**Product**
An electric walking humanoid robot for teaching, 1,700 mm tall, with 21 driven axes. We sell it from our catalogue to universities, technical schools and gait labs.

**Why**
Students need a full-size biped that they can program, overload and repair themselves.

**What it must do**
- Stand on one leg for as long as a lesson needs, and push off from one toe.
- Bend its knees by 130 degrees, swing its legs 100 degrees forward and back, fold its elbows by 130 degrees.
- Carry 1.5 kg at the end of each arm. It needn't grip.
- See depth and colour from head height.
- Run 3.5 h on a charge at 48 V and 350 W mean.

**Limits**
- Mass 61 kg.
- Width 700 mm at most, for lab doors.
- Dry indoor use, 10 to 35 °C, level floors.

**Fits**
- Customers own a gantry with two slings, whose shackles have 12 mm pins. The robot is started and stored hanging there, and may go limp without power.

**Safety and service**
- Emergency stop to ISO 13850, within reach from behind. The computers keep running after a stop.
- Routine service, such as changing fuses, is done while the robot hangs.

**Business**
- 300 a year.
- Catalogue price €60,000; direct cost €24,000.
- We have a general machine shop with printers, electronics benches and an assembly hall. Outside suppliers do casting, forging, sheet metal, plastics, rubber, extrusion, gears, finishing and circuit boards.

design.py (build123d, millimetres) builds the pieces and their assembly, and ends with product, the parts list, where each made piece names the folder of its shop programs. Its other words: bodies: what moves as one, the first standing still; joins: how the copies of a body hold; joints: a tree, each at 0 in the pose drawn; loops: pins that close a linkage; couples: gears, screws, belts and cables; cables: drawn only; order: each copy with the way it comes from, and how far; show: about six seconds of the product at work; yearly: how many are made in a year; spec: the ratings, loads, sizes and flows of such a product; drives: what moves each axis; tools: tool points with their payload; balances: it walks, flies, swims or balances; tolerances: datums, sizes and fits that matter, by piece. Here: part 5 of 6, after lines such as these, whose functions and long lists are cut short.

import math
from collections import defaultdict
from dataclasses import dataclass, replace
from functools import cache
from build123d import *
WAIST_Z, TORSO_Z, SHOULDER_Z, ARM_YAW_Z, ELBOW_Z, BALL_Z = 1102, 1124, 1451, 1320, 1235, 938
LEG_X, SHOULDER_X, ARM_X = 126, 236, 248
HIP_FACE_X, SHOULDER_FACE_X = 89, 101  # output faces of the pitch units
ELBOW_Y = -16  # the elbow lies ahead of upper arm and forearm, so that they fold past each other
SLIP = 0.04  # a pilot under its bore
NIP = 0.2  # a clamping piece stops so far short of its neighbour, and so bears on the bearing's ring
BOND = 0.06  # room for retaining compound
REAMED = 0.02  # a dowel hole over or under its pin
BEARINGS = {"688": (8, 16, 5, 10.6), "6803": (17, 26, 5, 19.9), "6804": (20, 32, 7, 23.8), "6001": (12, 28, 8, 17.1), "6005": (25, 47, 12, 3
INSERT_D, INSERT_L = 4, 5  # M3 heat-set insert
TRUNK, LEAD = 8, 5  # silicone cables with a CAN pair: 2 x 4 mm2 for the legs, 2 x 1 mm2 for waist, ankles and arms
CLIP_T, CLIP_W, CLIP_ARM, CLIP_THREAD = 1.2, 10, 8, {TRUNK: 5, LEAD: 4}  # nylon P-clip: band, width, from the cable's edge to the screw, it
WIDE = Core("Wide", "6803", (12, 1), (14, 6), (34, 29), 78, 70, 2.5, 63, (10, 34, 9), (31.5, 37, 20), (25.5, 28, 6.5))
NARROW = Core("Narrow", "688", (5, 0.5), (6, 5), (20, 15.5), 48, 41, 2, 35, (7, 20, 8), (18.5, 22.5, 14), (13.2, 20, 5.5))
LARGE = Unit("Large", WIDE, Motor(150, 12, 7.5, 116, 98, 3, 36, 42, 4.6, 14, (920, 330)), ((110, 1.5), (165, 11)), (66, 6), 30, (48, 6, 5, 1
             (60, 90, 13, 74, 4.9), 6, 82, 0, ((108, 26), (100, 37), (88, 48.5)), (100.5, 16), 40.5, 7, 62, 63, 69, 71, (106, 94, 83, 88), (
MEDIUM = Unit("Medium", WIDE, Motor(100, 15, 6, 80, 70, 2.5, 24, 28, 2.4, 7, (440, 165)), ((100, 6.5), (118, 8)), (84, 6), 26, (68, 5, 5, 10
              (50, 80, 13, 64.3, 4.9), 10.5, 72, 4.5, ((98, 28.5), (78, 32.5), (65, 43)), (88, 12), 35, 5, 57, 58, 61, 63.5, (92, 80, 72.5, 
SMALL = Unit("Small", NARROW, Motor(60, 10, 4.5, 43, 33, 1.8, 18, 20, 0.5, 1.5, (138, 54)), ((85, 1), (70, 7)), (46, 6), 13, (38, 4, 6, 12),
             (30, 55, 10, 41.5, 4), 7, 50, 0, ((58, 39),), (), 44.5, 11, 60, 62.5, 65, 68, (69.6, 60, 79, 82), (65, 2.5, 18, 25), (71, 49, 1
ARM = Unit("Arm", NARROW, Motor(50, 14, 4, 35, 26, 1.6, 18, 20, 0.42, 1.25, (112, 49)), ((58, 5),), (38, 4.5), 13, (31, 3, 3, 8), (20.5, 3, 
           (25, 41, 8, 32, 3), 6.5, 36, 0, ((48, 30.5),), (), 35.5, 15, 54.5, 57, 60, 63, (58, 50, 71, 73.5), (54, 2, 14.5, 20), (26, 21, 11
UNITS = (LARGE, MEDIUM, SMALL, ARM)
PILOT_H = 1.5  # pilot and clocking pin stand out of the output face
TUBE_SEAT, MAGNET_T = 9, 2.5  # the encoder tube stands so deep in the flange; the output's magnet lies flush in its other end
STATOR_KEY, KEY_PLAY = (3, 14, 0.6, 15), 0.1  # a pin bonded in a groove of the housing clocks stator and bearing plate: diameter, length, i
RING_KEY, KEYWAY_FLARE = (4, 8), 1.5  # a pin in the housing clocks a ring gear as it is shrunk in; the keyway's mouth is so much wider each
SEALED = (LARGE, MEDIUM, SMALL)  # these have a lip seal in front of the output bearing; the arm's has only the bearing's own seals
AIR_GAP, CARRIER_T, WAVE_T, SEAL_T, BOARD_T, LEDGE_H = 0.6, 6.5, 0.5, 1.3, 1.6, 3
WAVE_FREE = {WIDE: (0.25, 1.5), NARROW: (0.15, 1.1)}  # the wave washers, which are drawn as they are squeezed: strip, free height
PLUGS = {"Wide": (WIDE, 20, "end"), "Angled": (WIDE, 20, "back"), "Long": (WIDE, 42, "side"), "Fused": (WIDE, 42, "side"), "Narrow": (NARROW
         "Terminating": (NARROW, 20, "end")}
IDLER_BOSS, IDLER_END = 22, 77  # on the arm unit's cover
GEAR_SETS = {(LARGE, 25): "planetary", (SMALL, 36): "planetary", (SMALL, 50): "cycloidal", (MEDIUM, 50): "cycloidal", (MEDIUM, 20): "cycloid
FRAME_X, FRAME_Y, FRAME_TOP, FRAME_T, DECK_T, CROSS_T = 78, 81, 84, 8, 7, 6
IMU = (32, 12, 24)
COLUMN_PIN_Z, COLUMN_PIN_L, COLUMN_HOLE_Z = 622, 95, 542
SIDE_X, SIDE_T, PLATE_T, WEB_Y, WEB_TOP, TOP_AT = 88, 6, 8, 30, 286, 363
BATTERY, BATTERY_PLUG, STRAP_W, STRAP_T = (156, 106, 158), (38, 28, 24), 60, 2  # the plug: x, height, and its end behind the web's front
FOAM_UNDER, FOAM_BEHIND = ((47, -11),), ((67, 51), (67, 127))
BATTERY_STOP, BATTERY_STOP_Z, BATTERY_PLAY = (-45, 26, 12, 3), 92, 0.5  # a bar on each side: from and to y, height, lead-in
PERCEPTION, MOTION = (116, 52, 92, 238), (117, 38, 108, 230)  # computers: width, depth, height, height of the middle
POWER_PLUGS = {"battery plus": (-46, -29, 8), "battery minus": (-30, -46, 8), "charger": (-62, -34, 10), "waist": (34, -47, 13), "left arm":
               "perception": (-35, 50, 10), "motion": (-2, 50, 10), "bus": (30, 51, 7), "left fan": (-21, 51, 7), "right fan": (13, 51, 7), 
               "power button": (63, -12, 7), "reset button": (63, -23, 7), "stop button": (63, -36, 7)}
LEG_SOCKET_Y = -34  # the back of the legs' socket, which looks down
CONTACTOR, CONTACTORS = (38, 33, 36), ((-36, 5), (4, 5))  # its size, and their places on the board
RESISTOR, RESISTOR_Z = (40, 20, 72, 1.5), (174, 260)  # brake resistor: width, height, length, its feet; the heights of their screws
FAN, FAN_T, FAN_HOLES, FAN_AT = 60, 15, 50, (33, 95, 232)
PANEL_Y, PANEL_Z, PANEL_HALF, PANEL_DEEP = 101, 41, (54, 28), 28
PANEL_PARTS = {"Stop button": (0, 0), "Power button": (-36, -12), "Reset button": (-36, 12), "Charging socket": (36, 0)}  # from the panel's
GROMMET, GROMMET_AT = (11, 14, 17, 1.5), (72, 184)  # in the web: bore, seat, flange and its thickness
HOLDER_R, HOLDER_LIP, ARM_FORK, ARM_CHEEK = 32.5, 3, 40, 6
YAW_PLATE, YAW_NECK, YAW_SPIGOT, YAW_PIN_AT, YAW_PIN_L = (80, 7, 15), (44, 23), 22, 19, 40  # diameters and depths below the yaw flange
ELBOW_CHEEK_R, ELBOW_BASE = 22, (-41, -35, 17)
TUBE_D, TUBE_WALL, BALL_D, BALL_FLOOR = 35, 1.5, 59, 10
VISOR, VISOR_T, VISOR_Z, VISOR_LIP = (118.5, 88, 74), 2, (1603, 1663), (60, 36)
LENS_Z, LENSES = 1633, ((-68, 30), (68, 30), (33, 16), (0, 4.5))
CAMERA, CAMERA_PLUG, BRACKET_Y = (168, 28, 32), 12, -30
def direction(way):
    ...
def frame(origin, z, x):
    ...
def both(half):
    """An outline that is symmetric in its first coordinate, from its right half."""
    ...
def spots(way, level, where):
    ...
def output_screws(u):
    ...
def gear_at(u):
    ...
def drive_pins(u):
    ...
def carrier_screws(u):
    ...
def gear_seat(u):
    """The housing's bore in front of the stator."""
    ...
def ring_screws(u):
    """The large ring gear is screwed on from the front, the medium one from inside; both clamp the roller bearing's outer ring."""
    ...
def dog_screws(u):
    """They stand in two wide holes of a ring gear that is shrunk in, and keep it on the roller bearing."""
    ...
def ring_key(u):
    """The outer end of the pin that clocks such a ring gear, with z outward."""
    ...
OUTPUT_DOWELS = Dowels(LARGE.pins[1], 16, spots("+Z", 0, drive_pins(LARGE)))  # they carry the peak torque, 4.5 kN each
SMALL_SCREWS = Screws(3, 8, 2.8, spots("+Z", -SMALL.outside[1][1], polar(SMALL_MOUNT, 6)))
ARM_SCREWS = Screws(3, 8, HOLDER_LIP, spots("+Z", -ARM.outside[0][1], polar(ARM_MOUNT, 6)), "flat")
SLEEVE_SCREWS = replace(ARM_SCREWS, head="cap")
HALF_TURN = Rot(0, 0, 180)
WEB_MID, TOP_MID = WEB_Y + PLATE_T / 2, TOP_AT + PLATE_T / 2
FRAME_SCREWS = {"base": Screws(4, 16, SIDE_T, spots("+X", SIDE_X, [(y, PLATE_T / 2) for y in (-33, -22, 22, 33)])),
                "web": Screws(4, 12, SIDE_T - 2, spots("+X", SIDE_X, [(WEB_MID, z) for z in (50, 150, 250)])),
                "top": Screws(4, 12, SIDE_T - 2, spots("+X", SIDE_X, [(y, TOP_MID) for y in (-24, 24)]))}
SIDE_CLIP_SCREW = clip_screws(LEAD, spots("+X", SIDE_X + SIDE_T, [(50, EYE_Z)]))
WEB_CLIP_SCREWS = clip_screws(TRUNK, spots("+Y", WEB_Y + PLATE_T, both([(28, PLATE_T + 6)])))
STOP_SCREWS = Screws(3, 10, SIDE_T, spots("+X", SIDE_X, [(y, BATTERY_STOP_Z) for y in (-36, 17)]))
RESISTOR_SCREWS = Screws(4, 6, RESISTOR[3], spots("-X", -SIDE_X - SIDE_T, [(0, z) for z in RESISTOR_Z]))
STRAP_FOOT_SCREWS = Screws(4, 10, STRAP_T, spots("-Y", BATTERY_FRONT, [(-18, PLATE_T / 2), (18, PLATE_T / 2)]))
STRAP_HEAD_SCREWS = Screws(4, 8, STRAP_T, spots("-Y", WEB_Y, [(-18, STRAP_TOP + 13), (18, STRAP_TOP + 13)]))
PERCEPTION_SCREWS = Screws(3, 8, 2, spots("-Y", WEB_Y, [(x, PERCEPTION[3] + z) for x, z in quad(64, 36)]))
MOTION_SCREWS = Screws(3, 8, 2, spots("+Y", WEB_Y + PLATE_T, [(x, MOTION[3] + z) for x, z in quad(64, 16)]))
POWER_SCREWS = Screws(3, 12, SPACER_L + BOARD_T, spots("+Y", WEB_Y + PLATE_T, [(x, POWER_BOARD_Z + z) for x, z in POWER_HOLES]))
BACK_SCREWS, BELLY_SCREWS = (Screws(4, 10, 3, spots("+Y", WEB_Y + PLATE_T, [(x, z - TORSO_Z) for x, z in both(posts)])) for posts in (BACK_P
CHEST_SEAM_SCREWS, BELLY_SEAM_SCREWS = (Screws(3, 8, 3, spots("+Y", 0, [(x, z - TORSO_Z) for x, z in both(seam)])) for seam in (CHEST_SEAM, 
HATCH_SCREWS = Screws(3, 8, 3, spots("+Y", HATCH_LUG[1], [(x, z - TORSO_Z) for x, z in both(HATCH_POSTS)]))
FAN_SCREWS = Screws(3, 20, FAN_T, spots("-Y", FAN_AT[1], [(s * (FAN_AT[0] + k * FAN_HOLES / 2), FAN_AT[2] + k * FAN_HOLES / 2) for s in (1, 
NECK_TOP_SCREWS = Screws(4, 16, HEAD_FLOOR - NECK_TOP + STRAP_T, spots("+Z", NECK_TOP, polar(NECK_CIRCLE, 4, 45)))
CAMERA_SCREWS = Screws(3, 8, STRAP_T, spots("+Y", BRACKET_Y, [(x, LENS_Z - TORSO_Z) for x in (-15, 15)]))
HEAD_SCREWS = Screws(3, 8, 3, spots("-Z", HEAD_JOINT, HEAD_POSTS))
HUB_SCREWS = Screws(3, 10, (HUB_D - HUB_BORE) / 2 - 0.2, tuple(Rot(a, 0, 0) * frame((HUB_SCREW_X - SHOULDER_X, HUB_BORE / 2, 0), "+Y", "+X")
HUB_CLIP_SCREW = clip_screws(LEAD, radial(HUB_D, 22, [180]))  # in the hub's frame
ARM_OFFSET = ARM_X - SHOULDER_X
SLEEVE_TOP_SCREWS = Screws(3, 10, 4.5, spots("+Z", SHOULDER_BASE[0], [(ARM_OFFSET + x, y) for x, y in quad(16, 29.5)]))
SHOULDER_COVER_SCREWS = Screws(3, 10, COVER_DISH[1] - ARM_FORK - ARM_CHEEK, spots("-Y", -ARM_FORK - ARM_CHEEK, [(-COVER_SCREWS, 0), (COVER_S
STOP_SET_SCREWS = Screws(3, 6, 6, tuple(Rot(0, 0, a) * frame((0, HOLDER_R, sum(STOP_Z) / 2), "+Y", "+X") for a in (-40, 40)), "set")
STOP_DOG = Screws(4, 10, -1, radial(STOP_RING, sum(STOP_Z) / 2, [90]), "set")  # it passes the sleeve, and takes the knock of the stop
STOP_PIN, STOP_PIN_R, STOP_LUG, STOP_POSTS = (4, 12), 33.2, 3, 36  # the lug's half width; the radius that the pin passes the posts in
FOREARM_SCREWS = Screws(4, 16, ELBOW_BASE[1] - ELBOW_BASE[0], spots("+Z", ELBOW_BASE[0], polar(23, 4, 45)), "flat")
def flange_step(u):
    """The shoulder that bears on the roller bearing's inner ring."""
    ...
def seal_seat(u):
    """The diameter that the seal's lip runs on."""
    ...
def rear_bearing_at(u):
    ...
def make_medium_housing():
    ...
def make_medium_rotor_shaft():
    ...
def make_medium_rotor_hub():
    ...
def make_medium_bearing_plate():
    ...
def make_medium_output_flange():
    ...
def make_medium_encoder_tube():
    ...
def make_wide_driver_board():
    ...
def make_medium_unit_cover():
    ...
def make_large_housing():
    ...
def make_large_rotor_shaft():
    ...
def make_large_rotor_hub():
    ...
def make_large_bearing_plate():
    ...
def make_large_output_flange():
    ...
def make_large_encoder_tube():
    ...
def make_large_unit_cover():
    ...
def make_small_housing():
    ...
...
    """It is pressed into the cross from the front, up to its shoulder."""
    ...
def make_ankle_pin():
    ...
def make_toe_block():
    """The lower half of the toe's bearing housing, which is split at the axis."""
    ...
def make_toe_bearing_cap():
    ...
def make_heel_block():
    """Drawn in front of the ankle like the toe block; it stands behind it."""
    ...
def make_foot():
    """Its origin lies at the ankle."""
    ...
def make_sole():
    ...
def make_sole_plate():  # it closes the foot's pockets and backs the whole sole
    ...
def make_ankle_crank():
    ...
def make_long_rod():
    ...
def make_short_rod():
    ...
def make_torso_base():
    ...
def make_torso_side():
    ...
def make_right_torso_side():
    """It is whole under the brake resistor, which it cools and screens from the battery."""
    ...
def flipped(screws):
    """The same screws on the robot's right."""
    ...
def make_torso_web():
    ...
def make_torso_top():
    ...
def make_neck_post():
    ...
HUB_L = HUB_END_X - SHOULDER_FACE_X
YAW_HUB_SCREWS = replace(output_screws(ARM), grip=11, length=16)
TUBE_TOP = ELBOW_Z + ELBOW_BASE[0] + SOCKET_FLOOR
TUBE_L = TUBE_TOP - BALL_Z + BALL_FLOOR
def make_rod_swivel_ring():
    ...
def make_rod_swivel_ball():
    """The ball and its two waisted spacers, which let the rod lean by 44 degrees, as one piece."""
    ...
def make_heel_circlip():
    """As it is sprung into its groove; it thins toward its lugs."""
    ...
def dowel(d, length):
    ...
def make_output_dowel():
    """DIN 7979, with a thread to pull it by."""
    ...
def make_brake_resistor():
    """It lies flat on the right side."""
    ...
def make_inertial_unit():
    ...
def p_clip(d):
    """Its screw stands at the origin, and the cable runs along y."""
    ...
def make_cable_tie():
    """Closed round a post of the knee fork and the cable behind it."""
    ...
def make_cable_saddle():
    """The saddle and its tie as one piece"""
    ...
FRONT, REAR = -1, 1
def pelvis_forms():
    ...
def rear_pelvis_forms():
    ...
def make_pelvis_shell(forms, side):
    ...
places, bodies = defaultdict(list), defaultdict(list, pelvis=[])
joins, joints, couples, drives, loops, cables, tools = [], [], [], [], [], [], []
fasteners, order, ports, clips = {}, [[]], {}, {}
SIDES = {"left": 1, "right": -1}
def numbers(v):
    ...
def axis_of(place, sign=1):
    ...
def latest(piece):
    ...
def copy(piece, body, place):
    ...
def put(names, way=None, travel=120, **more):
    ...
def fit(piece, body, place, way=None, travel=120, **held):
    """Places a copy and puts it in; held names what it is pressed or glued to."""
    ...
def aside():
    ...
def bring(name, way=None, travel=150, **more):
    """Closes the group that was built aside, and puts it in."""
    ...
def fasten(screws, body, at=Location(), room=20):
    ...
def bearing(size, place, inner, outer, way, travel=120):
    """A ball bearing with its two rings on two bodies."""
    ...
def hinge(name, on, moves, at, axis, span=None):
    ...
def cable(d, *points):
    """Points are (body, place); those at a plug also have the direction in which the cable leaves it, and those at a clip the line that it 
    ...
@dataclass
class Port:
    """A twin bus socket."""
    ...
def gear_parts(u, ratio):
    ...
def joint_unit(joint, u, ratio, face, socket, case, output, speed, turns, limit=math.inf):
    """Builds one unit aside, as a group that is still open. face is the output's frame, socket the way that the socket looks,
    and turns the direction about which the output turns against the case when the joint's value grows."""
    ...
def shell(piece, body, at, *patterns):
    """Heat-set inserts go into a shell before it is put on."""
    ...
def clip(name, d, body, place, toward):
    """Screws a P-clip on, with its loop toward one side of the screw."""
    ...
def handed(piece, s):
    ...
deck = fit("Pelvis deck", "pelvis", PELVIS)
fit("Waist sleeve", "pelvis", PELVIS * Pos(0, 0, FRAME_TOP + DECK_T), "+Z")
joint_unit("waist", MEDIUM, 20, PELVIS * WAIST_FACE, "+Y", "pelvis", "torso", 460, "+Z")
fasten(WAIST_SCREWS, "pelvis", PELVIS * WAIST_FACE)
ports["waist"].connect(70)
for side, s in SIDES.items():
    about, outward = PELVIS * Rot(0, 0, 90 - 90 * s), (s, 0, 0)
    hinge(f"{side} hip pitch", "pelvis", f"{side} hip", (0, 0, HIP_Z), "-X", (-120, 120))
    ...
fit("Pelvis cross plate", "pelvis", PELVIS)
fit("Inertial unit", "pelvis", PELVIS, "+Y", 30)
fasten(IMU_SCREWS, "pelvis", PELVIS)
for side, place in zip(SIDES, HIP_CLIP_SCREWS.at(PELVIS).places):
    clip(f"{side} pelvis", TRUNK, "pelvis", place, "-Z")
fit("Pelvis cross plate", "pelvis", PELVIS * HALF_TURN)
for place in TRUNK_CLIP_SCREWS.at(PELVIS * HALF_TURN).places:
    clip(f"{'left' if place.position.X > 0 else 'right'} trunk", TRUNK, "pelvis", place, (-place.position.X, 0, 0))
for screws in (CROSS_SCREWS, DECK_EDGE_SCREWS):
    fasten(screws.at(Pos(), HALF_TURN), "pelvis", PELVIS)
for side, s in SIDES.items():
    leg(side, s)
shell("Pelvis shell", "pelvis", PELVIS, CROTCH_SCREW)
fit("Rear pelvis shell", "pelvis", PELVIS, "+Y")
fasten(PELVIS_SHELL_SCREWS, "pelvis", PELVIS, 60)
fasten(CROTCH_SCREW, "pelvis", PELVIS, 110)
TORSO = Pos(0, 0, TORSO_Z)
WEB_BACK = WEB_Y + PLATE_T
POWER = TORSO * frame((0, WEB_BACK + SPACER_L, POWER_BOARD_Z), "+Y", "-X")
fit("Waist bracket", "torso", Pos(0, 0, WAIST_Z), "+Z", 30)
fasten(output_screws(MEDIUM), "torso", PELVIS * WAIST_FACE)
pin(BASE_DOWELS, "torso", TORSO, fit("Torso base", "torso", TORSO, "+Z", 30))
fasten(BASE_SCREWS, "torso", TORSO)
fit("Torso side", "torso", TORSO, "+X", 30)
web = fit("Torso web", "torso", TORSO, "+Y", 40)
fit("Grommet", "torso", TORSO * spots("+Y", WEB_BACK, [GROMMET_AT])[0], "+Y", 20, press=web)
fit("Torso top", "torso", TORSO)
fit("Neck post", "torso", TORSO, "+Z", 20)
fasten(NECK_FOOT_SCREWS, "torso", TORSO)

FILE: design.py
fit("Right torso side", "torso", TORSO, "-X", 30)
for screws in FRAME_SCREWS.values():
    fasten(screws, "torso", TORSO)
    fasten(flipped(screws), "torso", TORSO)
for side, screw_at, web_at in zip(SIDES, (SIDE_CLIP_SCREW, flipped(SIDE_CLIP_SCREW)), WEB_CLIP_SCREWS.places):
    clip(f"{side} torso", LEAD, "torso", TORSO * screw_at.places[0], "+Z")
    clip(f"{side} web", TRUNK, "torso", TORSO * web_at, (-SIDES[side], 0, 0))
fit("Brake resistor", "torso", TORSO, "-X", 30)
fasten(RESISTOR_SCREWS, "torso", TORSO)
for seat, way, level, where in (("Torso base", "+Z", PLATE_T, FOAM_UNDER), ("Torso web", "-Y", WEB_Y, FOAM_BEHIND)):
    for place in spots(way, level, both(where)):
        fit("Battery pad", "torso", TORSO * place, way, 30, glue=latest(seat))
for side, s in SIDES.items():
    turned = TORSO * Pos(0, 0, BATTERY_STOP_Z) * Rot(0, 90 - 90 * s, 0) * Pos(0, 0, -BATTERY_STOP_Z)
    shell("Battery stop", "torso", turned, STOP_SCREWS)
    bring(f"{side} battery stop", "-Y", 90)
    fasten(STOP_SCREWS, "torso", turned)
fit("Battery", "torso", TORSO, "-Y")
fit("Battery strap", "torso", TORSO, "-Y")
fasten(STRAP_FOOT_SCREWS, "torso", TORSO)
fasten(STRAP_HEAD_SCREWS, "torso", TORSO)
fit("Perception computer", "torso", TORSO, "-Y")
fasten(PERCEPTION_SCREWS, "torso", TORSO, 60)
fit("Motion computer", "torso", TORSO, "+Y", 60)
fasten(MOTION_SCREWS, "torso", TORSO, 40)
put([copy("Board spacer", "torso", TORSO * p) for p in POWER_SCREWS.places], "+Y", 30)
aside()
power_board, mouth = fit("Power board", "torso", POWER), POWER * Pos(0, LEG_SOCKET_Y, BOARD_T) * Rot(0, 0, -90)
ports["legs"] = Port(fit("Wide bus socket", "torso", mouth, "+Y", 20, solder=power_board), "torso", mouth, [])
for x, y in CONTACTORS:
    fit("Contactor", "torso", POWER * Pos(x, y, BOARD_T), "+Y", 20, solder=power_board)
bring("power board", "+Y", 40)
fasten(POWER_SCREWS, "torso", TORSO)
ports["legs"].connect(20)


# ---------------------------------------------------------------- arms
def idler_bearing(face, case, link):
    _, race = bearing("688", face * Pos(0, 0, -IDLER_END), link, case, axis_of(face, -1), 20)
    joins.append([race, latest("Arm unit cover"), "press"])


def idler_pin(face, link, fork):
    fit("Idler pin", link, face * Pos(0, 0, -2 * ARM_FORK - ARM_CHEEK), axis_of(face, -1), 30, press=fork)


def arm(side, s):
    shoulder, upper, elbow, fore = (f"{side} {part}" for part in ("shoulder", "upper arm", "elbow holder", "forearm"))
    roll, yaw, bend, outward = Pos(s * SHOULDER_X, 0, SHOULDER_Z), Pos(s * ARM_X, 0, ARM_YAW_Z), Pos(s * ARM_X, ELBOW_Y, ELBOW_Z), (s, 0, 0)
    hinge(f"{side} shoulder pitch", "torso", shoulder, roll.position, "-X", (-170, 170))
    hinge(f"{side} shoulder roll", shoulder, upper, roll.position, (0, -s, 0), (-10, 150))
    hinge(f"{side} arm yaw", upper, elbow, yaw.position, (0, 0, s), (-170, 170))
    hinge(f"{side} elbow", elbow, fore, bend.position, "-X", (-15, 150))
    face = frame((s * SHOULDER_FACE_X, 0, SHOULDER_Z), outward, "+Y")
    port = joint_unit(f"{side} shoulder pitch", SMALL, 36, face, "+Y", "torso", shoulder, 570, "-X")
    bring(f"{side} shoulder pitch unit", outward)
    fasten(SMALL_SCREWS, "torso", face)
    port.connect()
    fit("Shoulder hub", shoulder, face, outward, 20)
    fasten(output_screws(SMALL), shoulder, face, HUB_L)
    clip(f"{side} hub", LEAD, shoulder, face * HUB_CLIP_SCREW.places[0], (-s, 0, 0))

    aside()
    turned, face = roll * Rot(0, 90 - 90 * s, 0), roll * frame((0, -ARM_FORK, 0), "-Y", outward)
    fit("Shoulder bracket", shoulder, turned)
    port = joint_unit(f"{side} shoulder roll", ARM, 36, face, (-s, 0, 0), shoulder, upper, 570, (0, -s, 0))
    idler_bearing(face, shoulder, upper)
    bring(f"{side} shoulder roll unit", "+Y")
    fasten(ARM_SCREWS, shoulder, face)
    port.connect(path=[[-s * 8, 0, 0], [0, 30, 0]])
    bring(shoulder, outward, 40)
    fasten(HUB_SCREWS, shoulder, turned)

    aside()
    down = yaw * frame((0, 0, 0), "-Z", "+X")
    fit("Arm sleeve", upper, yaw)
    port = joint_unit(f"{side} arm yaw", ARM, 36, down, "+Y", upper, elbow, 570, (0, 0, s))
    bring(f"{side} arm yaw unit", "+Z")
    fasten(SLEEVE_SCREWS, upper, down * Rot(0, 0, 90))
    port.connect()
    fit("Yaw stop ring", upper, yaw, "-Z", 40)
    fasten(STOP_DOG, upper, yaw)
    fasten(STOP_SET_SCREWS, upper, yaw)
    shoulder_fork = fit(handed("Shoulder fork", s), upper, roll, "+Z", 20)
    fasten(SLEEVE_TOP_SCREWS, upper, roll * Pos((s - 1) * ARM_OFFSET, 0, 0))
    aside()
    hub = fit("Yaw hub", elbow, down)
    fit("Dowel {}x{}".format(*STOP_PIN), elbow, down * Pos(0, STOP_PIN_R, YAW_PLATE[2] - STOP_PIN[1]), "+Z", 20, press=hub)
    bring(f"{side} yaw hub", "-Z", 20)
    fasten(YAW_HUB_SCREWS, elbow, down)
    bring(upper, path=[[0, -PILOT_H - 0.5, 0], [0, 0, -90]])
    fasten(output_screws(ARM), upper, face)
    idler_pin(face, upper, shoulder_fork)

    aside()
    face = bend * frame((-s * ARM_FORK, 0, 0), (-s, 0, 0), "+Z")
    holder = fit(handed("Elbow holder", s), elbow, bend)
    port = joint_unit(f"{side} elbow", ARM, 36, face, "+Y", elbow, fore, 570, "-X")
    idler_bearing(face, elbow, fore)
    bring(f"{side} elbow unit", outward)
    fasten(ARM_SCREWS, elbow, face * Rot(0, 0, 90))
    port.connect()
    aside()
    elbow_fork = fit(handed("Elbow fork", s), fore, bend)
    socket = fit("Forearm socket", fore, bend * Pos(0, -ELBOW_Y, ELBOW_BASE[0]), "-Z", 20)
    fasten(FOREARM_SCREWS, fore, bend * Pos(0, -ELBOW_Y, 0))
    pipe = fit("Forearm tube", fore, Pos(s * ARM_X, 0, TUBE_TOP - TUBE_L), "-Z", 80, glue=socket)
    ball = fit("Hand ball", fore, Pos(s * ARM_X, 0, BALL_Z), "-Z", 50, glue=pipe)
    bring(fore, path=[[-s * (PILOT_H + 0.5), 0, 0], [0, 0, -70]])
    fasten(output_screws(ARM), fore, face)
    idler_pin(face, fore, elbow_fork)
    bring(elbow, "-Z", 30)
    fit("Spring pin 4x40", elbow, frame((s * ARM_X - YAW_PIN_L / 2, 0, ARM_YAW_Z - YAW_PIN_AT), "+X", "+Z"), outward, 60, press=hub)
    tools.append({"on": ball, "at": [s * ARM_X, 0, BALL_Z - BALL_D / 2], "payload_kg": 1.5})
    fit(handed("Shoulder cover", s), upper, roll, "-Y", 70)
    fit(handed("Rear shoulder cover", s), upper, roll, "+Y", 70)
    fasten(SHOULDER_COVER_SCREWS.at(Pos(), HALF_TURN), upper, roll)


for side, s in SIDES.items():
    arm(side, s)

# ---------------------------------------------------------------- head and shells
fit("Neck cover", "torso", TORSO, "+Z")
bowl = fit("Head bowl", "torso", TORSO, "+Z", 20)
fit("Camera bracket", "torso", TORSO, "+Z", 80)
fasten(NECK_TOP_SCREWS, "torso", TORSO, 80)
fit("Depth camera", "torso", TORSO, "+Z", 40)
fasten(CAMERA_SCREWS, "torso", TORSO)
aside()
visor = fit("Visor", "torso", Pos(0, 0, VISOR_Z[0]), glue=bowl)
fit("Visor liner", "torso", Pos(0, 0, VISOR_Z[0]), "+Z", 70, glue=visor)
bring("visor", "+Z", 80)
shell("Head cap", "torso", TORSO, HEAD_SCREWS)
bring("head cap", "+Z", 80)
fasten(HEAD_SCREWS, "torso", TORSO, 80)
aside()
fit("Lumbar cover", "torso", TORSO)
PANEL = {piece: TORSO * frame((x, PANEL_Y, PANEL_Z + z), "+Y", "+X") for piece, (x, z) in PANEL_PARTS.items()}
put([copy(piece, "torso", p) for piece, p in PANEL.items()], "+Y", 40)
put([copy("Panel nut", "torso", p * Pos(0, 0, -6)) for p in PANEL.values()], "-Y", 40)
bring("lumbar cover", "+Y")
fasten(BELLY_SCREWS, "torso", TORSO, 60)
shell("Belly cover", "torso", TORSO, BELLY_SEAM_SCREWS)
bring("belly cover", "-Y")
fasten(BELLY_SEAM_SCREWS, "torso", TORSO, 70)
shell("Back shell", "torso", TORSO, HATCH_SCREWS)
bring("back shell", "+Y")
fasten(BACK_SCREWS, "torso", TORSO, 70)
shell("Chest shell", "torso", TORSO, CHEST_SEAM_SCREWS)
bring("chest shell", "-Y")
fasten(CHEST_SEAM_SCREWS, "torso", TORSO, 70)
shell("Back hatch", "torso", TORSO, FAN_SCREWS)
put([copy("Fan", "torso", TORSO * frame((s * FAN_AT[0], *FAN_AT[1:]), "-Y", "+X")) for s in (1, -1)], "-Y", 40)
fasten(FAN_SCREWS, "torso", TORSO)
bring("back hatch", "+Y", 60)
fasten(HATCH_SCREWS, "torso", TORSO, 30)


# ---------------------------------------------------------------- harness: it runs behind the limbs and the pelvis shell's wings, and between the sockets on the shins' front
def on(body, s, *points):
    """Points of the left side, or their mirror images; some have the line that the cable runs along there."""
    return [(body, (s * x, y, z), *line) for x, y, z, *line in points]


def power(name):
    x, y, height = POWER_PLUGS[name]
    return "torso", (POWER * Pos(x, y, BOARD_T + height)).position, "+Y"


def panel(piece):
    return "torso", (PANEL[piece] * Pos(0, 0, -PANEL_DEEP)).position, "-Y"


def resistor(y):
    return "torso", (-SIDE_X - SIDE_T - RESISTOR[1] / 2, y, TORSO_Z + (sum(RESISTOR_Z) - RESISTOR[2]) / 2), "-Z"


def held(name, way):
    """Both ends of a clip, for a cable that passes it this way."""
    return sorted(clips[name], key=lambda p: p[1].dot(direction(way)))

def harness(side, s):
    hip, mount, thigh, shin, shoulder, upper, elbow = (f"{side} {part}" for part in ("hip", "hip mount", "thigh", "shin", "shoulder", "upper arm", "elbow holder"))
    plug, outward, inward = lambda joint, toward, kind="Narrow": ports[f"{side} {joint}"].plug(kind, toward), (s, 0, 0), (-s, 0, 0)
    through = lambda name, way: held(f"{side} {name}", way)
    cable(TRUNK, ports["legs"].plug("Wide", outward), *through("web", "-Z"), *on("torso", s, (16, 78, 1100, "+Y"), (18, 152, 1114, "+Y")),
          *on("pelvis", s, (17, 189, 1078, "-Z"), (15, 152, 1042, "-Y"), (13, 108, 1049, "-Y")), *through("trunk", "-Z"), plug("hip pitch", "+Z", "Long"))
    over = on(hip, s, (153, -8, 958)) if s > 0 else on(hip, s, (161, -36, 958), (122, -17, 952))
    behind = on(hip, s, (144, 120, 968), (136, 177, 946)) if s > 0 else on(hip, s, (108, 70, 953), (103, 122, 948), (111, 168, 915))
    cable(TRUNK, plug("hip pitch", "-Z", "Long"), *on("pelvis", s, (12, 55, 887), (13, -2, 870), (14, -57, 907), (5, -58, 958), (11, -62, 991), (36, -73, 1008)), *through("pelvis", outward),
          *on("pelvis", s, (136, -72, 1038), (179, -52, 980)), *over, *through("hip", "+Y"), *behind,
          *on(mount, s, (151, 183, 856), (168, 157, 830)), plug("hip roll", "+Z", "Angled"))
    cable(TRUNK, plug("hip roll", "-Z", "Angled"), *on(mount, s, (160, 158, 772), (128, 137, 723), (118, 75, 710)), plug("hip yaw", inward, "Wide"))
    cable(TRUNK, plug("hip yaw", outward, "Long"), *on(mount, s, (175, 89, 699), (174, 121, 662)), *on(thigh, s, (150, 119, 634), (115, 49, 595)), *through("thigh", "-Z"),
          *on(thigh, s, (93, 44, 516)), *through("tie", "-Z"), *on(thigh, s, (62, 46, 440), (57, 36, 388, "-Z")), *on(shin, s, (74, 59, 358), (91, 82, 388, "+Z")), *through("knee", "+Z"),
          *on(shin, s, (90, 54, 477), (89, 1, 499), (89, -60, 475)), plug("knee", "+Z", "Long"))
    cable(LEAD, plug("knee", "-Z", "Fused"), *on(shin, s, (89, -82, 340), (89, -92, 268, "-Z")), plug("outer ankle crank", "+Z"))
    cable(LEAD, plug("outer ankle crank", "-Z"), *on(shin, s, (98, -81, 217), (126, -91, 209), (153, -82, 202)), plug("inner ankle crank", "+Z", "Terminating"))
    cable(LEAD, power(f"{side} arm"), *on("torso", s, (54, 79, 1296), (63, 89, 1318), (72, 77, 1360), (66, 73, 1397), (43, 71, 1433)), plug("shoulder pitch", "-Z"))
    cable(LEAD, plug("shoulder pitch", "+Z"), *on("torso", s, (45, 73, 1453), (87, 87, 1435)), *through("torso", "-Y"), *on("torso", s, (116, 7, 1381), (130, -23, 1355), (125, -66, 1371), (117, -64, 1398)),
          *on(shoulder, s, (113, -35, 1428)), *through("hub", "+Z"), *on(shoulder, s, (111, -16, 1486), (110, 22, 1487), (122, 32, 1460), (145, 20, 1449), (165, 18, 1452)), plug("shoulder roll", "+Z"))
    cable(LEAD, plug("shoulder roll", "-Z", "Narrow angled"), *on(shoulder, s, (193, 48, 1446), (199, 103, 1440)), *on(upper, s, (233, 113, 1400), (243, 54, 1389)), plug("arm yaw", inward))
    cable(LEAD, plug("arm yaw", outward), *on(upper, s, (253, 74, 1386), (257, 141, 1341)), *on(elbow, s, (270, 116, 1261), (276, 52, 1241)), plug("elbow", "+Z", "Terminating"))


for side, s in SIDES.items():
    harness(side, s)
for name, k in (("battery plus", 1), ("battery minus", -1)):
    x, y, height = POWER_PLUGS[name]
    cable(6, ("torso", (BATTERY_PLUG[0] + 7 * k, WEB_Y + BATTERY_PLUG[2] - 4, TORSO_Z + BATTERY_PLUG[1] + 6), "+Z"), ("torso", (POWER * Pos(x, y - 4, BOARD_T + height + 2)).position, "+Z"))
cable(LEAD, power("waist"), *on("torso", -1, (22, 85, 1176), (18, 85, 1165), (10, 65, 1131), (4, 66, 1115), (0, 90, 1100, "+Y"), (0, 152, 1114, "+Y")),
      *on("pelvis", -1, (0, 189, 1078, "-Z"), (0, 152, 1042, "-Y"), (4, 86, 1036)), ports["waist"].plug("Wide", "-X"))
cable(3, ports["waist"].plug("Wide", "+X"), *on("pelvis", 1, (-5, 75, 992), (-15, 23, 996), (-7, -17, 1003)), ("pelvis", (0, IMU[1] - FRAME_Y, 1000), "+Y"))
cable(4, panel("Charging socket"), *on("torso", 1, (54, 53, 1162), (77, 64, 1170), (73, 75, 1196)), power("charger"))
cable(4, panel("Stop button"), *on("torso", -1, (19, 51, 1159), (54, 67, 1164), (64, 74, 1188)), power("stop button"))
cable(3, panel("Power button"), *on("torso", -1, (45, 55, 1156), (71, 66, 1185), (67, 72, 1219)), power("power button"))
cable(3, panel("Reset button"), *on("torso", -1, (46, 59, 1183), (61, 66, 1205), (62, 65, 1210)), power("reset button"))
cable(4, power("brake resistor"), *on("torso", -1, (75, 77, 1265), (108, 59, 1273), (105, 7, 1284)), resistor(0))
cable(3, power("thermostat"), *on("torso", -1, (66, 70, 1245), (82, 74, 1236), (106, 55, 1243), (108, 8, 1264), (104, -11, 1288)), resistor(-12))
for name in ("motion", "bus"):
    start = power(name)[1]
    cable(4, power(name), *[("torso", (start.X, WEB_BACK + MOTION[1] + y, start.Z + z), way) for y, z, way in ((0, 0, "+Y"), (14, 14, "+Z"), (0, 28, "+Y"))])
cable(4, power("perception"), *on("torso", 1, (38, 80, 1292), (70, 91, 1302), (79, 62, 1310)), ("torso", (GROMMET_AT[0], WEB_MID, TORSO_Z + GROMMET_AT[1]), "-Y"),
      *on("torso", 1, (78, 7, 1318)), ("torso", (PERCEPTION[0] / 2, -8, 1330), "+X"))
for side, s in SIDES.items():  # their loops let the hatch come 100 away, for the fingers to reach the plugs
    cable(3, power(f"{side} fan"), *on("torso", s, (21, 70, 1289), (28, 85, 1274), (30, 90, 1256, "-Z"), (19, 91, 1245), (8, 91, 1256, "+Z"), (13, 89, 1295)), ("torso", (s * 17, FAN_AT[1] - FAN_T / 2, TORSO_Z + FAN_AT[2] - FAN / 2), "-Z"))
TOP = TORSO_Z + MOTION[3] + MOTION[2] / 2
cable(4, ("torso", (0, 52, TOP), "+Z"), ("torso", (0, 34, TOP + 18), "+Y"), ("torso", (0, 16, TOP), "+Z"))
cable(4, ("torso", (0, -6, TOP), "+Z"), *on("torso", 1, (0, -3, 1450), (0, 0, 1490), (0, 2, 1564), (0, -1, 1610)), ("torso", (0, BRACKET_Y, LENS_Z), "+Y"))


# ================================================================ pieces
AL7075, AL6061, DARK, WHITE = "aluminium 7075-T6", "aluminium 6061-T6", "#454547 anodised aluminium", "#f4f4f4 paint"
MADE = {  # material, finish
    (AL7075, DARK): ("Pelvis side", "Pelvis deck", "Pelvis cross plate", "Waist bracket", "Hip bracket", "Right hip bracket", "Hip yoke", "Right hip yoke", "Hip rear cheek", "Hip roll ring", "Hip roll cap",
                     "Hip yaw cap", "Thigh plug", "Thigh column", "Knee fork", "Knee bearing cap", "Knee stub", "Knee bracket", "Shin frame", "Ankle cross", "Toe block", "Toe bearing cap", "Heel block", "Ankle crank", "Long rod",
                     "Short rod", "Shoulder hub", "Shoulder bracket", "Yaw hub", "Shoulder fork", "Right shoulder fork", "Elbow fork", "Right elbow fork",
                     *[f"{u.name} {part}" for u in UNITS for part in ("housing", "output flange", "bearing plate", "unit cover")]),
    (AL6061, DARK): ("Waist sleeve", "Foot", "Torso base", "Torso side", "Right torso side", "Torso web", "Torso top", "Neck post", "Arm sleeve", "Yaw stop ring",
                     "Elbow holder", "Right elbow holder", "Forearm socket", "Forearm tube"),
    (AL7075, "aluminium"): [f"{u.name} rotor hub" for u in UNITS],
    ("stainless steel 304", "stainless steel"): [f"{u.name} encoder tube" for u in UNITS],
    ("alloy steel 42CrMo4", "blackened steel"): ("Ankle shaft", "Ankle pin", "Idler pin", *[f"{u.name} rotor shaft" for u in UNITS]),
    ("aluminium 5052-H32", "aluminium"): ("Battery strap", "Camera bracket", "Sole plate"),
    ("PC-ABS", WHITE): ("Chest shell", "Back shell", "Back hatch", "Pelvis shell", "Rear pelvis shell", "Shoulder cover", "Right shoulder cover", "Rear shoulder cover", "Right rear shoulder cover"),
    ("PC-ABS", "#161616 paint"): ("Belly cover", "Lumbar cover", "Head cap"),
    ("PC-ABS", "#303030 paint"): ("Neck cover",),
    ("PA12", "#4a4a4c paint"): ("Knee socket guard",),
    ("PA12", "#d8d8d0 plastic"): ("Battery stop",),
    ("PC-ABS", "#c8c8c8 paint"): ("Head bowl",),
    ("acrylic", "#303034 clear plastic"): ("Visor",),
    ("ABS", "#202020 plastic"): ("Visor liner",),
    ("rubber", "#3c3c3c rubber"): ("Sole", "Hand ball"),
    ("FR4", "green"): ("Wide driver board", "Narrow driver board", "Power board"),
}
pieces = {name: {"folder": name.lower().replace(" ", "_"), "material": material, "finish": finish} for (material, finish), names in MADE.items() for name in names}


def bought(piece, name, material, finish, grams, **more):
    pieces[piece] = {"bought": name, "material": material, "finish": finish, "grams": grams, **more}


def panel_thread(male, start, end):
    return [{"male": male, "d": 16, "pitch": 1, "from": [0, 0, start], "to": [0, 0, end]}]


for u in UNITS:
    m, (bore, outside, width, *_) = u.motor, u.roller
    motor, roller = f"frameless torque motor {m.od} x {m.stack}, bore {m.bore}, {m.torque} N m, 48 V, with key notch, thermistor and moulded plug", f"crossed roller bearing {bore} x {outside} x {width}, sealed"
    bought(f"{u.name} motor stator", motor, "laminated silicon steel, copper", "copper", m.grams[0])
    bought(f"{u.name} motor rotor", motor, "steel ring with neodymium magnets", "nickel", m.grams[1])
    bought(f"{u.name} crossed roller bearing outer ring", roller, "bearing steel", "ground steel", u.grams[0])
    bought(f"{u.name} crossed roller bearing inner ring", roller, "bearing steel", "ground steel", u.grams[1])
for u in SEALED:
    bought(f"{u.name} output seal", f"grease seal {seal_seat(u)} x {u.lip}", "rubber NBR", "black rubber", 1)
for (u, ratio), kind in GEAR_SETS.items():
    name, (fixed, planets, sun) = f"{kind} reducer gear set {u.gear[0][0]} mm, {ratio}:1, hollow input with a D bore", gear_parts(u, ratio)
    bought(fixed, name, "case-hardened steel", "steel", u.grams[2], **({"threads": ring_screws(u).threads(u.gear[0][1] - gear_at(u) + 1)} if u is LARGE else {}))
    bought(planets, name, "case-hardened steel", "steel", u.grams[3], threads=carrier_screws(u).threads(CARRIER_T - NIP))
    bought(sun, name, "case-hardened steel", "ground steel", u.grams[4])
for core, grams, amps, phase in ((WIDE, (9.5, 1.5, 5, 0.4), "50 A, 90 A for 2 s", "40 A, 100 A for 2 s"), (NARROW, (3.9, 0.23, 1.5, 0.1), "15 A", "10 A, 25 A for 2 s")):
    strip, free = WAVE_FREE[core]
    bought(f"{core.name} wave washer", f"wave washer for bearing {core.bearing}, three waves, strip {strip:g}, free height {free:g}", "spring steel", "blackened steel", 0.25 if core is NARROW else 0.5)
    bought(f"{core.name} rotor encoder ring", f"reflective absolute code ring {core.code_ring[0]} mm on a hub", "stainless steel 316", "stainless steel", grams[0])
    bought(f"{core.name} output magnet", f"encoder magnet {magnet_d(core):g} x {MAGNET_T}, magnetised across its diameter, N35H", "neodymium", "nickel", grams[1])
    bought(f"{core.name} bus socket", f"twin keyed socket 2 + 2 poles, 60 V {amps}", "PA6-GF30 V0", "black plastic", grams[2])
    bought(f"{core.name} motor socket", f"keyed board socket 3 + 2 poles, floating contacts, 60 V {phase}", "PA6-GF30 V0", "black plastic", grams[2] / 2)
    bought(f"{core.name} tube bush", f"plain polymer bush {core.tube[0]} x {core.bush[0]} x {core.bush[1]}, bore E10 when pressed in", "acetal (POM)", "#d8c070 plastic", grams[3])
for kind, (core, boot, leaves) in PLUGS.items():
    rating = {"Fused": "with a 10 A fuse", "Terminating": "15 A, with 120 ohm across the CAN pair"}.get(kind, "15 A" if core is NARROW else "50 A, 90 A for 2 s")
    bought(f"{kind} bus plug", f"keyed, latching cable plug 2 + 2 poles, 60 V {rating}, boot {boot} long, cable at its {leaves}", "PA6-GF30 V0", "black plastic", round(boot * core.socket[1] / 100))
for size in BEARINGS:
    pieces[f"Bearing {size} inner ring"] = pieces[f"Bearing {size} outer ring"] = {"bought": f"BEARING {size}"}
for size in ("3x14", "4x8", "4x12", "6x16"):
    pieces[f"Dowel {size}"] = {"bought": f"ISO2338 {size}"}
pieces["Insert M3x5"] = {"bought": "INSERT M3x5"}
pieces.update(fasteners)
bought("Dowel 8x16", "dowel pin with pulling thread DIN 7979 D 8 x 16", "hardened steel", "ground steel", 5)
bought("Thermal pad", "self-adhesive thermal gap pad 3.5 mm, 6 W/m K, insulating", "silicone", "#8090a0 rubber", 2)
bought("Spring pin 8x95", "spring pin ISO 8752 8 x 95", "spring steel", "blackened steel", 22)
bought("Spring pin 4x40", "spring pin ISO 8752 4 x 40", "spring steel", "blackened steel", 2.5)
bought("Rod swivel ring", "spherical plain bearing 17 x 30, narrow ring, with two high-misalignment spacers for M8", "bearing steel", "blackened steel", 12)
bought("Rod swivel ball", "spherical plain bearing 17 x 30, narrow ring, with two high-misalignment spacers for M8", "bearing steel", "blackened steel", 52)
bought("Ankle end washer", "large washer M5, 15 x 1", "steel", "blackened steel", 1.2)
bought("Heel circlip", "bore circlip DIN 472 28 x 1.2, groove 29.4 x 1.3", "spring steel", "blackened steel", 1.8)
bought("Board spacer", "spacer sleeve M3, 6 x 6", "aluminium", "aluminium", 0.3)
bought("Grommet", "push-in cable grommet 11 x 14", "rubber EPDM", "black rubber", 0.9)
bought("Cable saddle", "screw-down cable tie saddle", "PA6", "black plastic", 2)
bought("Cable tie", "cable tie 4.8 x 200, nylon, 220 N", "PA6", "black plastic", 0.7, flexible=True)
for d, thread in CLIP_THREAD.items():
    bought(f"Cable clip {d}", f"nylon P-clip {d} mm, 10 wide, M{thread}, black", "PA6", "black plastic", 0.6, flexible=True)
bought("Battery", "lithium-ion battery 48 V 30 Ah (13S5P of 21700 cells), 80 A, 160 A for 5 s, with protection, thermistor and a 125 A fuse in a holder beside its plug", "cells in an aluminium case", "black plastic", 5600)
bought("Contactor", "board-mounted contactor 60 V DC 80 A with mirror contact, coil 12 V 2 W", "PBT-GF30", "black plastic", 85)
bought("Brake resistor", "brake resistor 2.2 ohm 60 W, 1.5 kJ pulse, with leads and a thermostat that opens at 100 C", "aluminium case", "aluminium", 110)
bought("Battery pad", "self-adhesive foam strip 20 x 3, 72 long", "EPDM foam", "black rubber", 0.7)
bought("Perception computer", "embedded AI computer 12 V 40 W", "aluminium case", "black paint", 620)
bought("Motion computer", "x86 real-time computer 12 V 28 W with CAN, watchdog relay and wireless", "aluminium case", "aluminium", 480)
bought("Inertial unit", "inertial measurement unit 1 kHz, CAN with a 120 ohm terminator, 9 to 60 V", "aluminium case", "red paint", 25)
bought("Depth camera", "stereo depth camera with colour camera and microphones, USB 5 V 3 W", "aluminium case", "#4c4c50 paint", 170, threads=CAMERA_SCREWS.threads(8))
bought("Fan", "fan 60 x 15, 12 V 1.5 W, lead 150 long", "PBT-GF30", "black plastic", 35)
bought("Stop button", "latching emergency stop switch, red mushroom, 16 mm bush, two break contacts 60 V 1 A", "PA6", "red plastic", 22, threads=panel_thread(True, 0, -12))
bought("Power button", "latching push button 16 mm, 60 V", "stainless steel", "stainless steel", 15, threads=panel_thread(True, 0, -12))
bought("Reset button", "momentary push button 16 mm", "stainless steel", "stainless steel", 15, threads=panel_thread(True, 0, -12))
bought("Charging socket", "circular connector GX16, 2 poles, 60 V 7 A", "zinc", "nickel", 14, threads=panel_thread(True, 0, -12))
bought("Panel nut", "panel nut M16x1", "brass", "nickel", 2.7, threads=panel_thread(False, 0, 3))


def pin_tolerances(u):
    """All three drive pins of the carrier go into the flange at once; its hub is the roller bearing's seat."""
    hub = [u.roller[0] / 2, 0, -u.roller_at - 2]
    return {"general": "ISO 2768-mK", "datums": [[(u.roller[0] + flange_step(u)) / 4, 0, -u.roller_at], hub],
            "features": [{"at": hub, "size": "h7"}, *[{"at": [round(x, 3), round(y, 3), -u.roller_at], "d": u.pins[1] + REAMED, "position": 0.02} for x, y in drive_pins(u)]]}


def seat_tolerances(u):
    """A housing's seats for roller bearing, stator and ring gear, and the holes that clock and lock a ring gear which is shrunk in."""
    seat = [u.roller[1] / 2, 0, -u.roller_at - 2]
    features = [{"at": seat, "size": "H7"}, {"at": [0, (u.motor.od + BOND) / 2, -u.stack_at - 2], "size": "H7"}]
    if u is not LARGE:
        features.append({"at": [0, gear_seat(u) / 2, -gear_at(u) - 2], "size": "H7" if u.ring_screws else "JS7"})
    if not u.ring_screws:
        holes = [(ring_key(u), RING_KEY[0] - REAMED), *[(p, dog_screws(u).d) for p in dog_screws(u).places]]
        features += [{"at": numbers((p * Pos(0, 0, -2)).position), "d": d, "position": 0.1} for p, d in holes]
    return {"general": "ISO 2768-mK", "datums": [[(u.roller[1] + u.lip) / 4, 0, -u.roller_at], seat], "features": features}


def pilot_tolerances(u):
    """A bearing plate's pilot centres the rotor's rear bearing; the large one's ledge centres its cover."""
    pilot, seat = [0, (u.motor.od + BOND - SLIP) / 2, 1 - u.case_end], [0, (BEARINGS[u.core.bearing][1] + REAMED) / 2, -rear_bearing_at(u) - 2]
    ledge = [{"at": [0, (u.cover[1] - SLIP) / 2, -u.plate_end - 1], "size": "h7"}] * (u is LARGE)
    return {"general": "ISO 2768-mK", "datums": [[0, u.motor.od / 2 + 0.5, -u.case_end], pilot], "features": [{"at": pilot, "size": "h7"}, {"at": seat, "size": "H7", "position": 0.03}, *ledge]}


def cover_tolerances(u):
    outside, bore = u.cover[:2]
    seat = [0, bore / 2, -u.plate_end - 1]
    return {"general": "ISO 2768-mK", "datums": [[0, (outside + bore) / 4, -u.plate_end], seat], "features": [{"at": seat, "size": "H7"}]}


def dowel_tolerances(face, hand=1):
    """The three dowels of a large unit's link go into its flange at once."""
    at = lambda place: numbers(Vector(hand * place.position.X, place.position.Y, place.position.Z))
    return {"general": "ISO 2768-mK", "datums": [at(face * Pos(0, LARGE.pilot / 2 + 2, 0)), at(face * Pos(LARGE.pilot / 2, 0, 1))],
            "features": [{"at": at(p * Pos(0, 0, 2)), "d": OUTPUT_DOWELS.d - REAMED, "position": 0.012} for p in OUTPUT_DOWELS.at(face).places]}


def copies(piece, shape):
    return [place * shape for place in places[piece]]


def limb(side, **angles):
    return {f"{side} {name.replace('_', ' ')}": value for name, value in angles.items()}


def stride(side, hip, knee, roll=0, yaw=0):
    """The two cranks keep the foot level; their difference rolls it."""
    return limb(side, hip_pitch=hip, hip_roll=roll, hip_yaw=yaw, knee=knee, outer_ankle_crank=knee - hip + roll, inner_ankle_crank=knee - hip - roll)


def reach(side, pitch=0, roll=0, yaw=0, elbow=0):
    return limb(side, shoulder_pitch=pitch, shoulder_roll=roll, arm_yaw=yaw, elbow=elbow)


show = []
for side, other in (("left", "right"), ("right", "left")):
    show += [{"move": stride(side, 2, 24), "seconds": 0.25},
             {"move": {**stride(side, 55, 85, 10, 18), **reach(other, 45, 8, -15, 70), **reach(side, -25, 8, 0, 20), "waist": 15 * SIDES[side]}, "seconds": 0.65},
             {"move": {**stride(side, 2, 24), **reach(other, 0, 5), **reach(side, 0, 5), "waist": 0}, "seconds": 0.55},
             {"move": stride(side, 0, 0), "seconds": 0.2}]
show += [{"move": {**reach("right", 0, 85, 85, 65), **reach("left", 40, 20, 25, 60), "waist": 30}, "seconds": 0.9},
         *[{"move": limb("right", elbow=angle), "seconds": 0.35} for angle in (115, 65, 115)],
         {"move": {**reach("right"), **reach("left"), "waist": 0}, "seconds": 0.9}]


if __name__ == "__main__":
    assembly = Compound(children=[
        *copies("Pelvis deck", make_pelvis_deck()),  # Pelvis deck
        *copies("Waist sleeve", make_waist_sleeve()),  # Waist sleeve
        *copies("Medium housing", make_medium_housing()),  # Medium housing
        *copies("Medium crossed roller bearing outer ring", roller_outer_ring(MEDIUM)),  # Medium crossed roller bearing outer ring
        *copies("Medium crossed roller bearing inner ring", roller_inner_ring(MEDIUM)),  # Medium crossed roller bearing inner ring
        *copies("Medium 20 to 1 pin ring", ring_gear(MEDIUM)),  # Medium 20 to 1 pin ring
        *copies("Medium 20 to 1 carrier", carrier(MEDIUM)),  # Medium 20 to 1 carrier
        *copies("Medium 20 to 1 eccentric", sun_gear(MEDIUM)),  # Medium 20 to 1 eccentric
        *copies("Cap screw M4x10, thread lock", screw("cap", 4, 10)),  # Cap screw M4x10, thread lock
        *copies("Medium motor stator", stator(MEDIUM)),  # Medium motor stator
        *copies("Medium rotor shaft", make_medium_rotor_shaft()),  # Medium rotor shaft
        *copies("Medium rotor hub", make_medium_rotor_hub()),  # Medium rotor hub
        *copies("Medium motor rotor", rotor(MEDIUM)),  # Medium motor rotor
        *copies("Bearing 6803 inner ring", bearing_ring("6803", inner=True)),  # Bearing 6803 inner ring
        *copies("Bearing 6803 outer ring", bearing_ring("6803", inner=False)),  # Bearing 6803 outer ring
        *copies("Wide wave washer", wave_washer(WIDE)),  # Wide wave washer
        *copies("Medium bearing plate", make_medium_bearing_plate()),  # Medium bearing plate
        *copies("Countersunk screw M4x10, thread lock", screw("flat", 4, 10)),  # Countersunk screw M4x10, thread lock
        *copies("Medium output seal", output_seal(MEDIUM)),  # Medium output seal
        *copies("Medium output flange", make_medium_output_flange()),  # Medium output flange
        *copies("Cap screw M5x20, thread lock", screw("cap", 5, 20)),  # Cap screw M5x20, thread lock
        *copies("Cap screw M4x16, thread lock", screw("cap", 4, 16)),  # Cap screw M4x16, thread lock
        *copies("Wide rotor encoder ring", rotor_encoder_ring(WIDE)),  # Wide rotor encoder ring
        *copies("Medium encoder tube", make_medium_encoder_tube()),  # Medium encoder tube
        *copies("Wide output magnet", output_magnet(WIDE)),  # Wide output magnet
        *copies("Dowel 3x14", dowel(*STATOR_KEY[:2])),  # Dowel 3x14
        *copies("Wide tube bush", tube_bush(WIDE)),  # Wide tube bush
        *copies("Wide driver board", make_wide_driver_board()),  # Wide driver board
        *copies("Thermal pad", make_thermal_pad()),  # Thermal pad
        *copies("Wide bus socket", bus_socket(WIDE)),  # Wide bus socket
        *copies("Wide motor socket", motor_socket(WIDE)),  # Wide motor socket
        *copies("Cap screw M2.5x6, thread lock", screw("cap", 2.5, 6)),  # Cap screw M2.5x6, thread lock
        *copies("Medium unit cover", make_medium_unit_cover()),  # Medium unit cover
        *copies("Cap screw M2.5x12, thread lock", screw("cap", 2.5, 12)),  # Cap screw M2.5x12, thread lock
        *copies("Cap screw M4x20, thread lock", screw("cap", 4, 20)),  # Cap screw M4x20, thread lock
        *copies("Large housing", make_large_housing()),  # Large housing
        *copies("Large crossed roller bearing outer ring", roller_outer_ring(LARGE)),  # Large crossed roller bearing outer ring
        *copies("Large crossed roller bearing inner ring", roller_inner_ring(LARGE)),  # Large crossed roller bearing inner ring
        *copies("Large 25 to 1 ring gear", ring_gear(LARGE)),  # Large 25 to 1 ring gear
        *copies("Large 25 to 1 planet carrier", carrier(LARGE)),  # Large 25 to 1 planet carrier
        *copies("Large 25 to 1 sun gear", sun_gear(LARGE)),  # Large 25 to 1 sun gear
        *copies("Large motor stator", stator(LARGE)),  # Large motor stator
        *copies("Large rotor shaft", make_large_rotor_shaft()),  # Large rotor shaft
        *copies("Large rotor hub", make_large_rotor_hub()),  # Large rotor hub
        *copies("Large motor rotor", rotor(LARGE)),  # Large motor rotor
        *copies("Large bearing plate", make_large_bearing_plate()),  # Large bearing plate
        *copies("Large output seal", output_seal(LARGE)),  # Large output seal
        *copies("Large output flange", make_large_output_flange()),  # Large output flange
        *copies("Large encoder tube", make_large_encoder_tube()),  # Large encoder tube
        *copies("Large unit cover", make_large_unit_cover()),  # Large unit cover
        *copies("Cap screw M2.5x16, thread lock", screw("cap", 2.5, 16)),  # Cap screw M2.5x16, thread lock
        *copies("Pelvis side", make_pelvis_side()),  # Pelvis side
        *copies("Dowel 4x12", dowel(4, 12)),  # Dowel 4x12
        *copies("Cap screw M5x10, thread lock", screw("cap", 5, 10)),  # Cap screw M5x10, thread lock
        *copies("Pelvis cross plate", make_pelvis_cross_plate()),  # Pelvis cross plate
        *copies("Inertial unit", make_inertial_unit()),  # Inertial unit
        *copies("Cap screw M3x8, thread lock", screw("cap", 3, 8)),  # Cap screw M3x8, thread lock
        *copies("Cable clip 8", p_clip(TRUNK)),  # Cable clip 8
        *copies("Button screw M5x8, thread lock", screw("button", 5, 8)),  # Button screw M5x8, thread lock
        *copies("Button screw M4x8, thread lock", screw("button", 4, 8)),  # Button screw M4x8, thread lock
        *copies("Hip bracket", make_hip_bracket()),  # Hip bracket
        *copies("Dowel 8x16", make_output_dowel()),  # Dowel 8x16
        *copies("Cap screw M6x16, thread lock", screw("cap", 6, 16)),  # Cap screw M6x16, thread lock
        *copies("Medium 16 to 1 pin ring", ring_gear(MEDIUM)),  # Medium 16 to 1 pin ring
        *copies("Medium 16 to 1 carrier", carrier(MEDIUM)),  # Medium 16 to 1 carrier
        *copies("Medium 16 to 1 eccentric", sun_gear(MEDIUM)),  # Medium 16 to 1 eccentric
        *copies("Hip yaw cap", make_hip_yaw_cap()),  # Hip yaw cap
        *copies("Cap screw M4x30, thread lock", screw("cap", 4, 30)),  # Cap screw M4x30, thread lock
        *copies("Hip roll ring", make_hip_roll_ring()),  # Hip roll ring
        *copies("Hip roll cap", make_hip_roll_cap()),  # Hip roll cap
        *copies("Medium 50 to 1 pin ring", ring_gear(MEDIUM)),  # Medium 50 to 1 pin ring
        *copies("Medium 50 to 1 carrier", carrier(MEDIUM)),  # Medium 50 to 1 carrier
        *copies("Medium 50 to 1 eccentric", sun_gear(MEDIUM)),  # Medium 50 to 1 eccentric
        *copies("Bearing 6804 inner ring", bearing_ring("6804", inner=True)),  # Bearing 6804 inner ring
        *copies("Bearing 6804 outer ring", bearing_ring("6804", inner=False)),  # Bearing 6804 outer ring
        *copies("Hip yoke", make_hip_yoke()),  # Hip yoke
        *copies("Hip rear cheek", make_hip_rear_cheek()),  # Hip rear cheek
        *copies("Dowel 6x16", dowel(6, 16)),  # Dowel 6x16
        *copies("Bearing 6005 inner ring", bearing_ring("6005", inner=True)),  # Bearing 6005 inner ring
        *copies("Bearing 6005 outer ring", bearing_ring("6005", inner=False)),  # Bearing 6005 outer ring
        *copies("Cap screw M5x16, thread lock", screw("cap", 5, 16)),  # Cap screw M5x16, thread lock
        *copies("Thigh plug", make_thigh_plug()),  # Thigh plug
        *copies("Thigh column", make_thigh_column()),  # Thigh column
        *copies("Countersunk screw M5x10, thread lock", screw("flat", 5, 10)),  # Countersunk screw M5x10, thread lock
        *copies("Spring pin 8x95", ring(5, 8, COLUMN_PIN_L)),  # Spring pin 8x95
        *copies("Knee fork", make_knee_fork()),  # Knee fork
        *copies("Cap screw M8x20, thread lock", screw("cap", 8, 20)),  # Cap screw M8x20, thread lock
        *copies("Knee stub", make_knee_stub()),  # Knee stub
        *copies("Cap screw M4x6, thread lock", screw("cap", 4, 6)),  # Cap screw M4x6, thread lock
        *copies("Knee socket guard", make_knee_socket_guard()),  # Knee socket guard
        *copies("Countersunk screw M3x8, thread lock", screw("flat", 3, 8)),  # Countersunk screw M3x8, thread lock
        *copies("Shin frame", make_shin_frame()),  # Shin frame
        *copies("Knee bracket", make_knee_bracket()),  # Knee bracket
        *copies("Bearing 6001 inner ring", bearing_ring("6001", inner=True)),  # Bearing 6001 inner ring
        *copies("Bearing 6001 outer ring", bearing_ring("6001", inner=False)),  # Bearing 6001 outer ring
        *copies("Ankle shaft", make_ankle_shaft()),  # Ankle shaft
        *copies("Ankle pin", make_ankle_pin()),  # Ankle pin
        *copies("Ankle cross", make_ankle_cross()),  # Ankle cross
        *copies("Toe block", make_toe_block()),  # Toe block
        *copies("Toe bearing cap", make_toe_bearing_cap()),  # Toe bearing cap
        *copies("Ankle end washer", ring(5.3, 15, 1)),  # Ankle end washer
        *copies("Button screw M5x12, thread lock", screw("button", 5, 12)),  # Button screw M5x12, thread lock
        *copies("Heel block", make_heel_block()),  # Heel block
        *copies("Heel circlip", make_heel_circlip()),  # Heel circlip
        *copies("Foot", make_foot()),  # Foot
        *copies("Cap screw M6x20, thread lock", screw("cap", 6, 20)),  # Cap screw M6x20, thread lock
        *copies("Sole", make_sole()),  # Sole
        *copies("Sole plate", make_sole_plate()),  # Sole plate
        *copies("Small housing", make_small_housing()),  # Small housing
        *copies("Small crossed roller bearing outer ring", roller_outer_ring(SMALL)),  # Small crossed roller bearing outer ring
        *copies("Small crossed roller bearing inner ring", roller_inner_ring(SMALL)),  # Small crossed roller bearing inner ring

        *copies("Small 36 to 1 ring gear", ring_gear(SMALL)),  # Small 36 to 1 ring gear
        *copies("Small 36 to 1 planet carrier", carrier(SMALL)),  # Small 36 to 1 planet carrier
        *copies("Small 36 to 1 sun gear", sun_gear(SMALL)),  # Small 36 to 1 sun gear
        *copies("Small 50 to 1 pin ring", ring_gear(SMALL)),  # Small 50 to 1 pin ring
        *copies("Small 50 to 1 carrier", carrier(SMALL)),  # Small 50 to 1 carrier
        *copies("Small 50 to 1 eccentric", sun_gear(SMALL)),  # Small 50 to 1 eccentric
        *copies("Set screw M4x8, thread lock", screw("set", 4, 8)),  # Set screw M4x8, thread lock
        *copies("Small motor stator", stator(SMALL)),  # Small motor stator
        *copies("Small rotor shaft", make_small_rotor_shaft()),  # Small rotor shaft
        *copies("Small rotor hub", make_small_rotor_hub()),  # Small rotor hub
        *copies("Small motor rotor", rotor(SMALL)),  # Small motor rotor
        *copies("Bearing 688 inner ring", bearing_ring("688", inner=True)),  # Bearing 688 inner ring
        *copies("Bearing 688 outer ring", bearing_ring("688", inner=False)),  # Bearing 688 outer ring
        *copies("Narrow wave washer", wave_washer(NARROW)),  # Narrow wave washer
        *copies("Small bearing plate", make_small_bearing_plate()),  # Small bearing plate
        *copies("Small output seal", output_seal(SMALL)),  # Small output seal
        *copies("Small output flange", make_small_output_flange()),  # Small output flange
        *copies("Narrow rotor encoder ring", rotor_encoder_ring(NARROW)),  # Narrow rotor encoder ring
        *copies("Small encoder tube", make_small_encoder_tube()),  # Small encoder tube
        *copies("Narrow output magnet", output_magnet(NARROW)),  # Narrow output magnet
        *copies("Dowel 4x8", dowel(*RING_KEY)),  # Dowel 4x8
        *copies("Narrow tube bush", tube_bush(NARROW)),  # Narrow tube bush
        *copies("Narrow driver board", make_narrow_driver_board()),  # Narrow driver board
        *copies("Narrow bus socket", bus_socket(NARROW)),  # Narrow bus socket
        *copies("Narrow motor socket", motor_socket(NARROW)),  # Narrow motor socket
        *copies("Cap screw M2x6, thread lock", screw("cap", 2, 6)),  # Cap screw M2x6, thread lock
        *copies("Small unit cover", make_small_unit_cover()),  # Small unit cover
        *copies("Cap screw M2.5x25, thread lock", screw("cap", 2.5, 25)),  # Cap screw M2.5x25, thread lock
        *copies("Ankle crank", make_ankle_crank()),  # Ankle crank
        *copies("Cap screw M4x12, thread lock", screw("cap", 4, 12)),  # Cap screw M4x12, thread lock
        *copies("Long rod", make_long_rod()),  # Long rod
        *copies("Rod swivel ring", make_rod_swivel_ring()),  # Rod swivel ring
        *copies("Rod swivel ball", make_rod_swivel_ball()),  # Rod swivel ball
        *copies("Button screw M8x35, thread lock", screw("button", 8, 35)),  # Button screw M8x35, thread lock
        *copies("Short rod", make_short_rod()),  # Short rod
        *copies("Knee bearing cap", make_knee_bearing_cap()),  # Knee bearing cap
        *copies("Cap screw M5x25, thread lock", screw("cap", 5, 25)),  # Cap screw M5x25, thread lock
        *copies("Cable tie", make_cable_tie()),  # Cable tie
        *copies("Cable saddle", make_cable_saddle()),  # Cable saddle
        *copies("Right hip bracket", make_right_hip_bracket()),  # Right hip bracket
        *copies("Right hip yoke", make_right_hip_yoke()),  # Right hip yoke
        *copies("Pelvis shell", make_pelvis_shell(pelvis_forms(), FRONT)),  # Pelvis shell
        *copies("Insert M3x5", ring(3, INSERT_D, -INSERT_L)),  # Insert M3x5
        *copies("Rear pelvis shell", make_pelvis_shell(rear_pelvis_forms(), REAR)),  # Rear pelvis shell
        *copies("Waist bracket", make_waist_bracket()),  # Waist bracket
        *copies("Torso base", make_torso_base()),  # Torso base
        *copies("Cap screw M5x12, thread lock", screw("cap", 5, 12)),  # Cap screw M5x12, thread lock
        *copies("Torso side", make_torso_side()),  # Torso side
        *copies("Torso web", make_torso_web()),  # Torso web
        *copies("Grommet", make_grommet()),  # Grommet
        *copies("Torso top", make_torso_top()),  # Torso top
        *copies("Neck post", make_neck_post()),  # Neck post
        *copies("Right torso side", make_right_torso_side()),  # Right torso side
        *copies("Cable clip 5", p_clip(LEAD)),  # Cable clip 5
        *copies("Brake resistor", make_brake_resistor()),  # Brake resistor
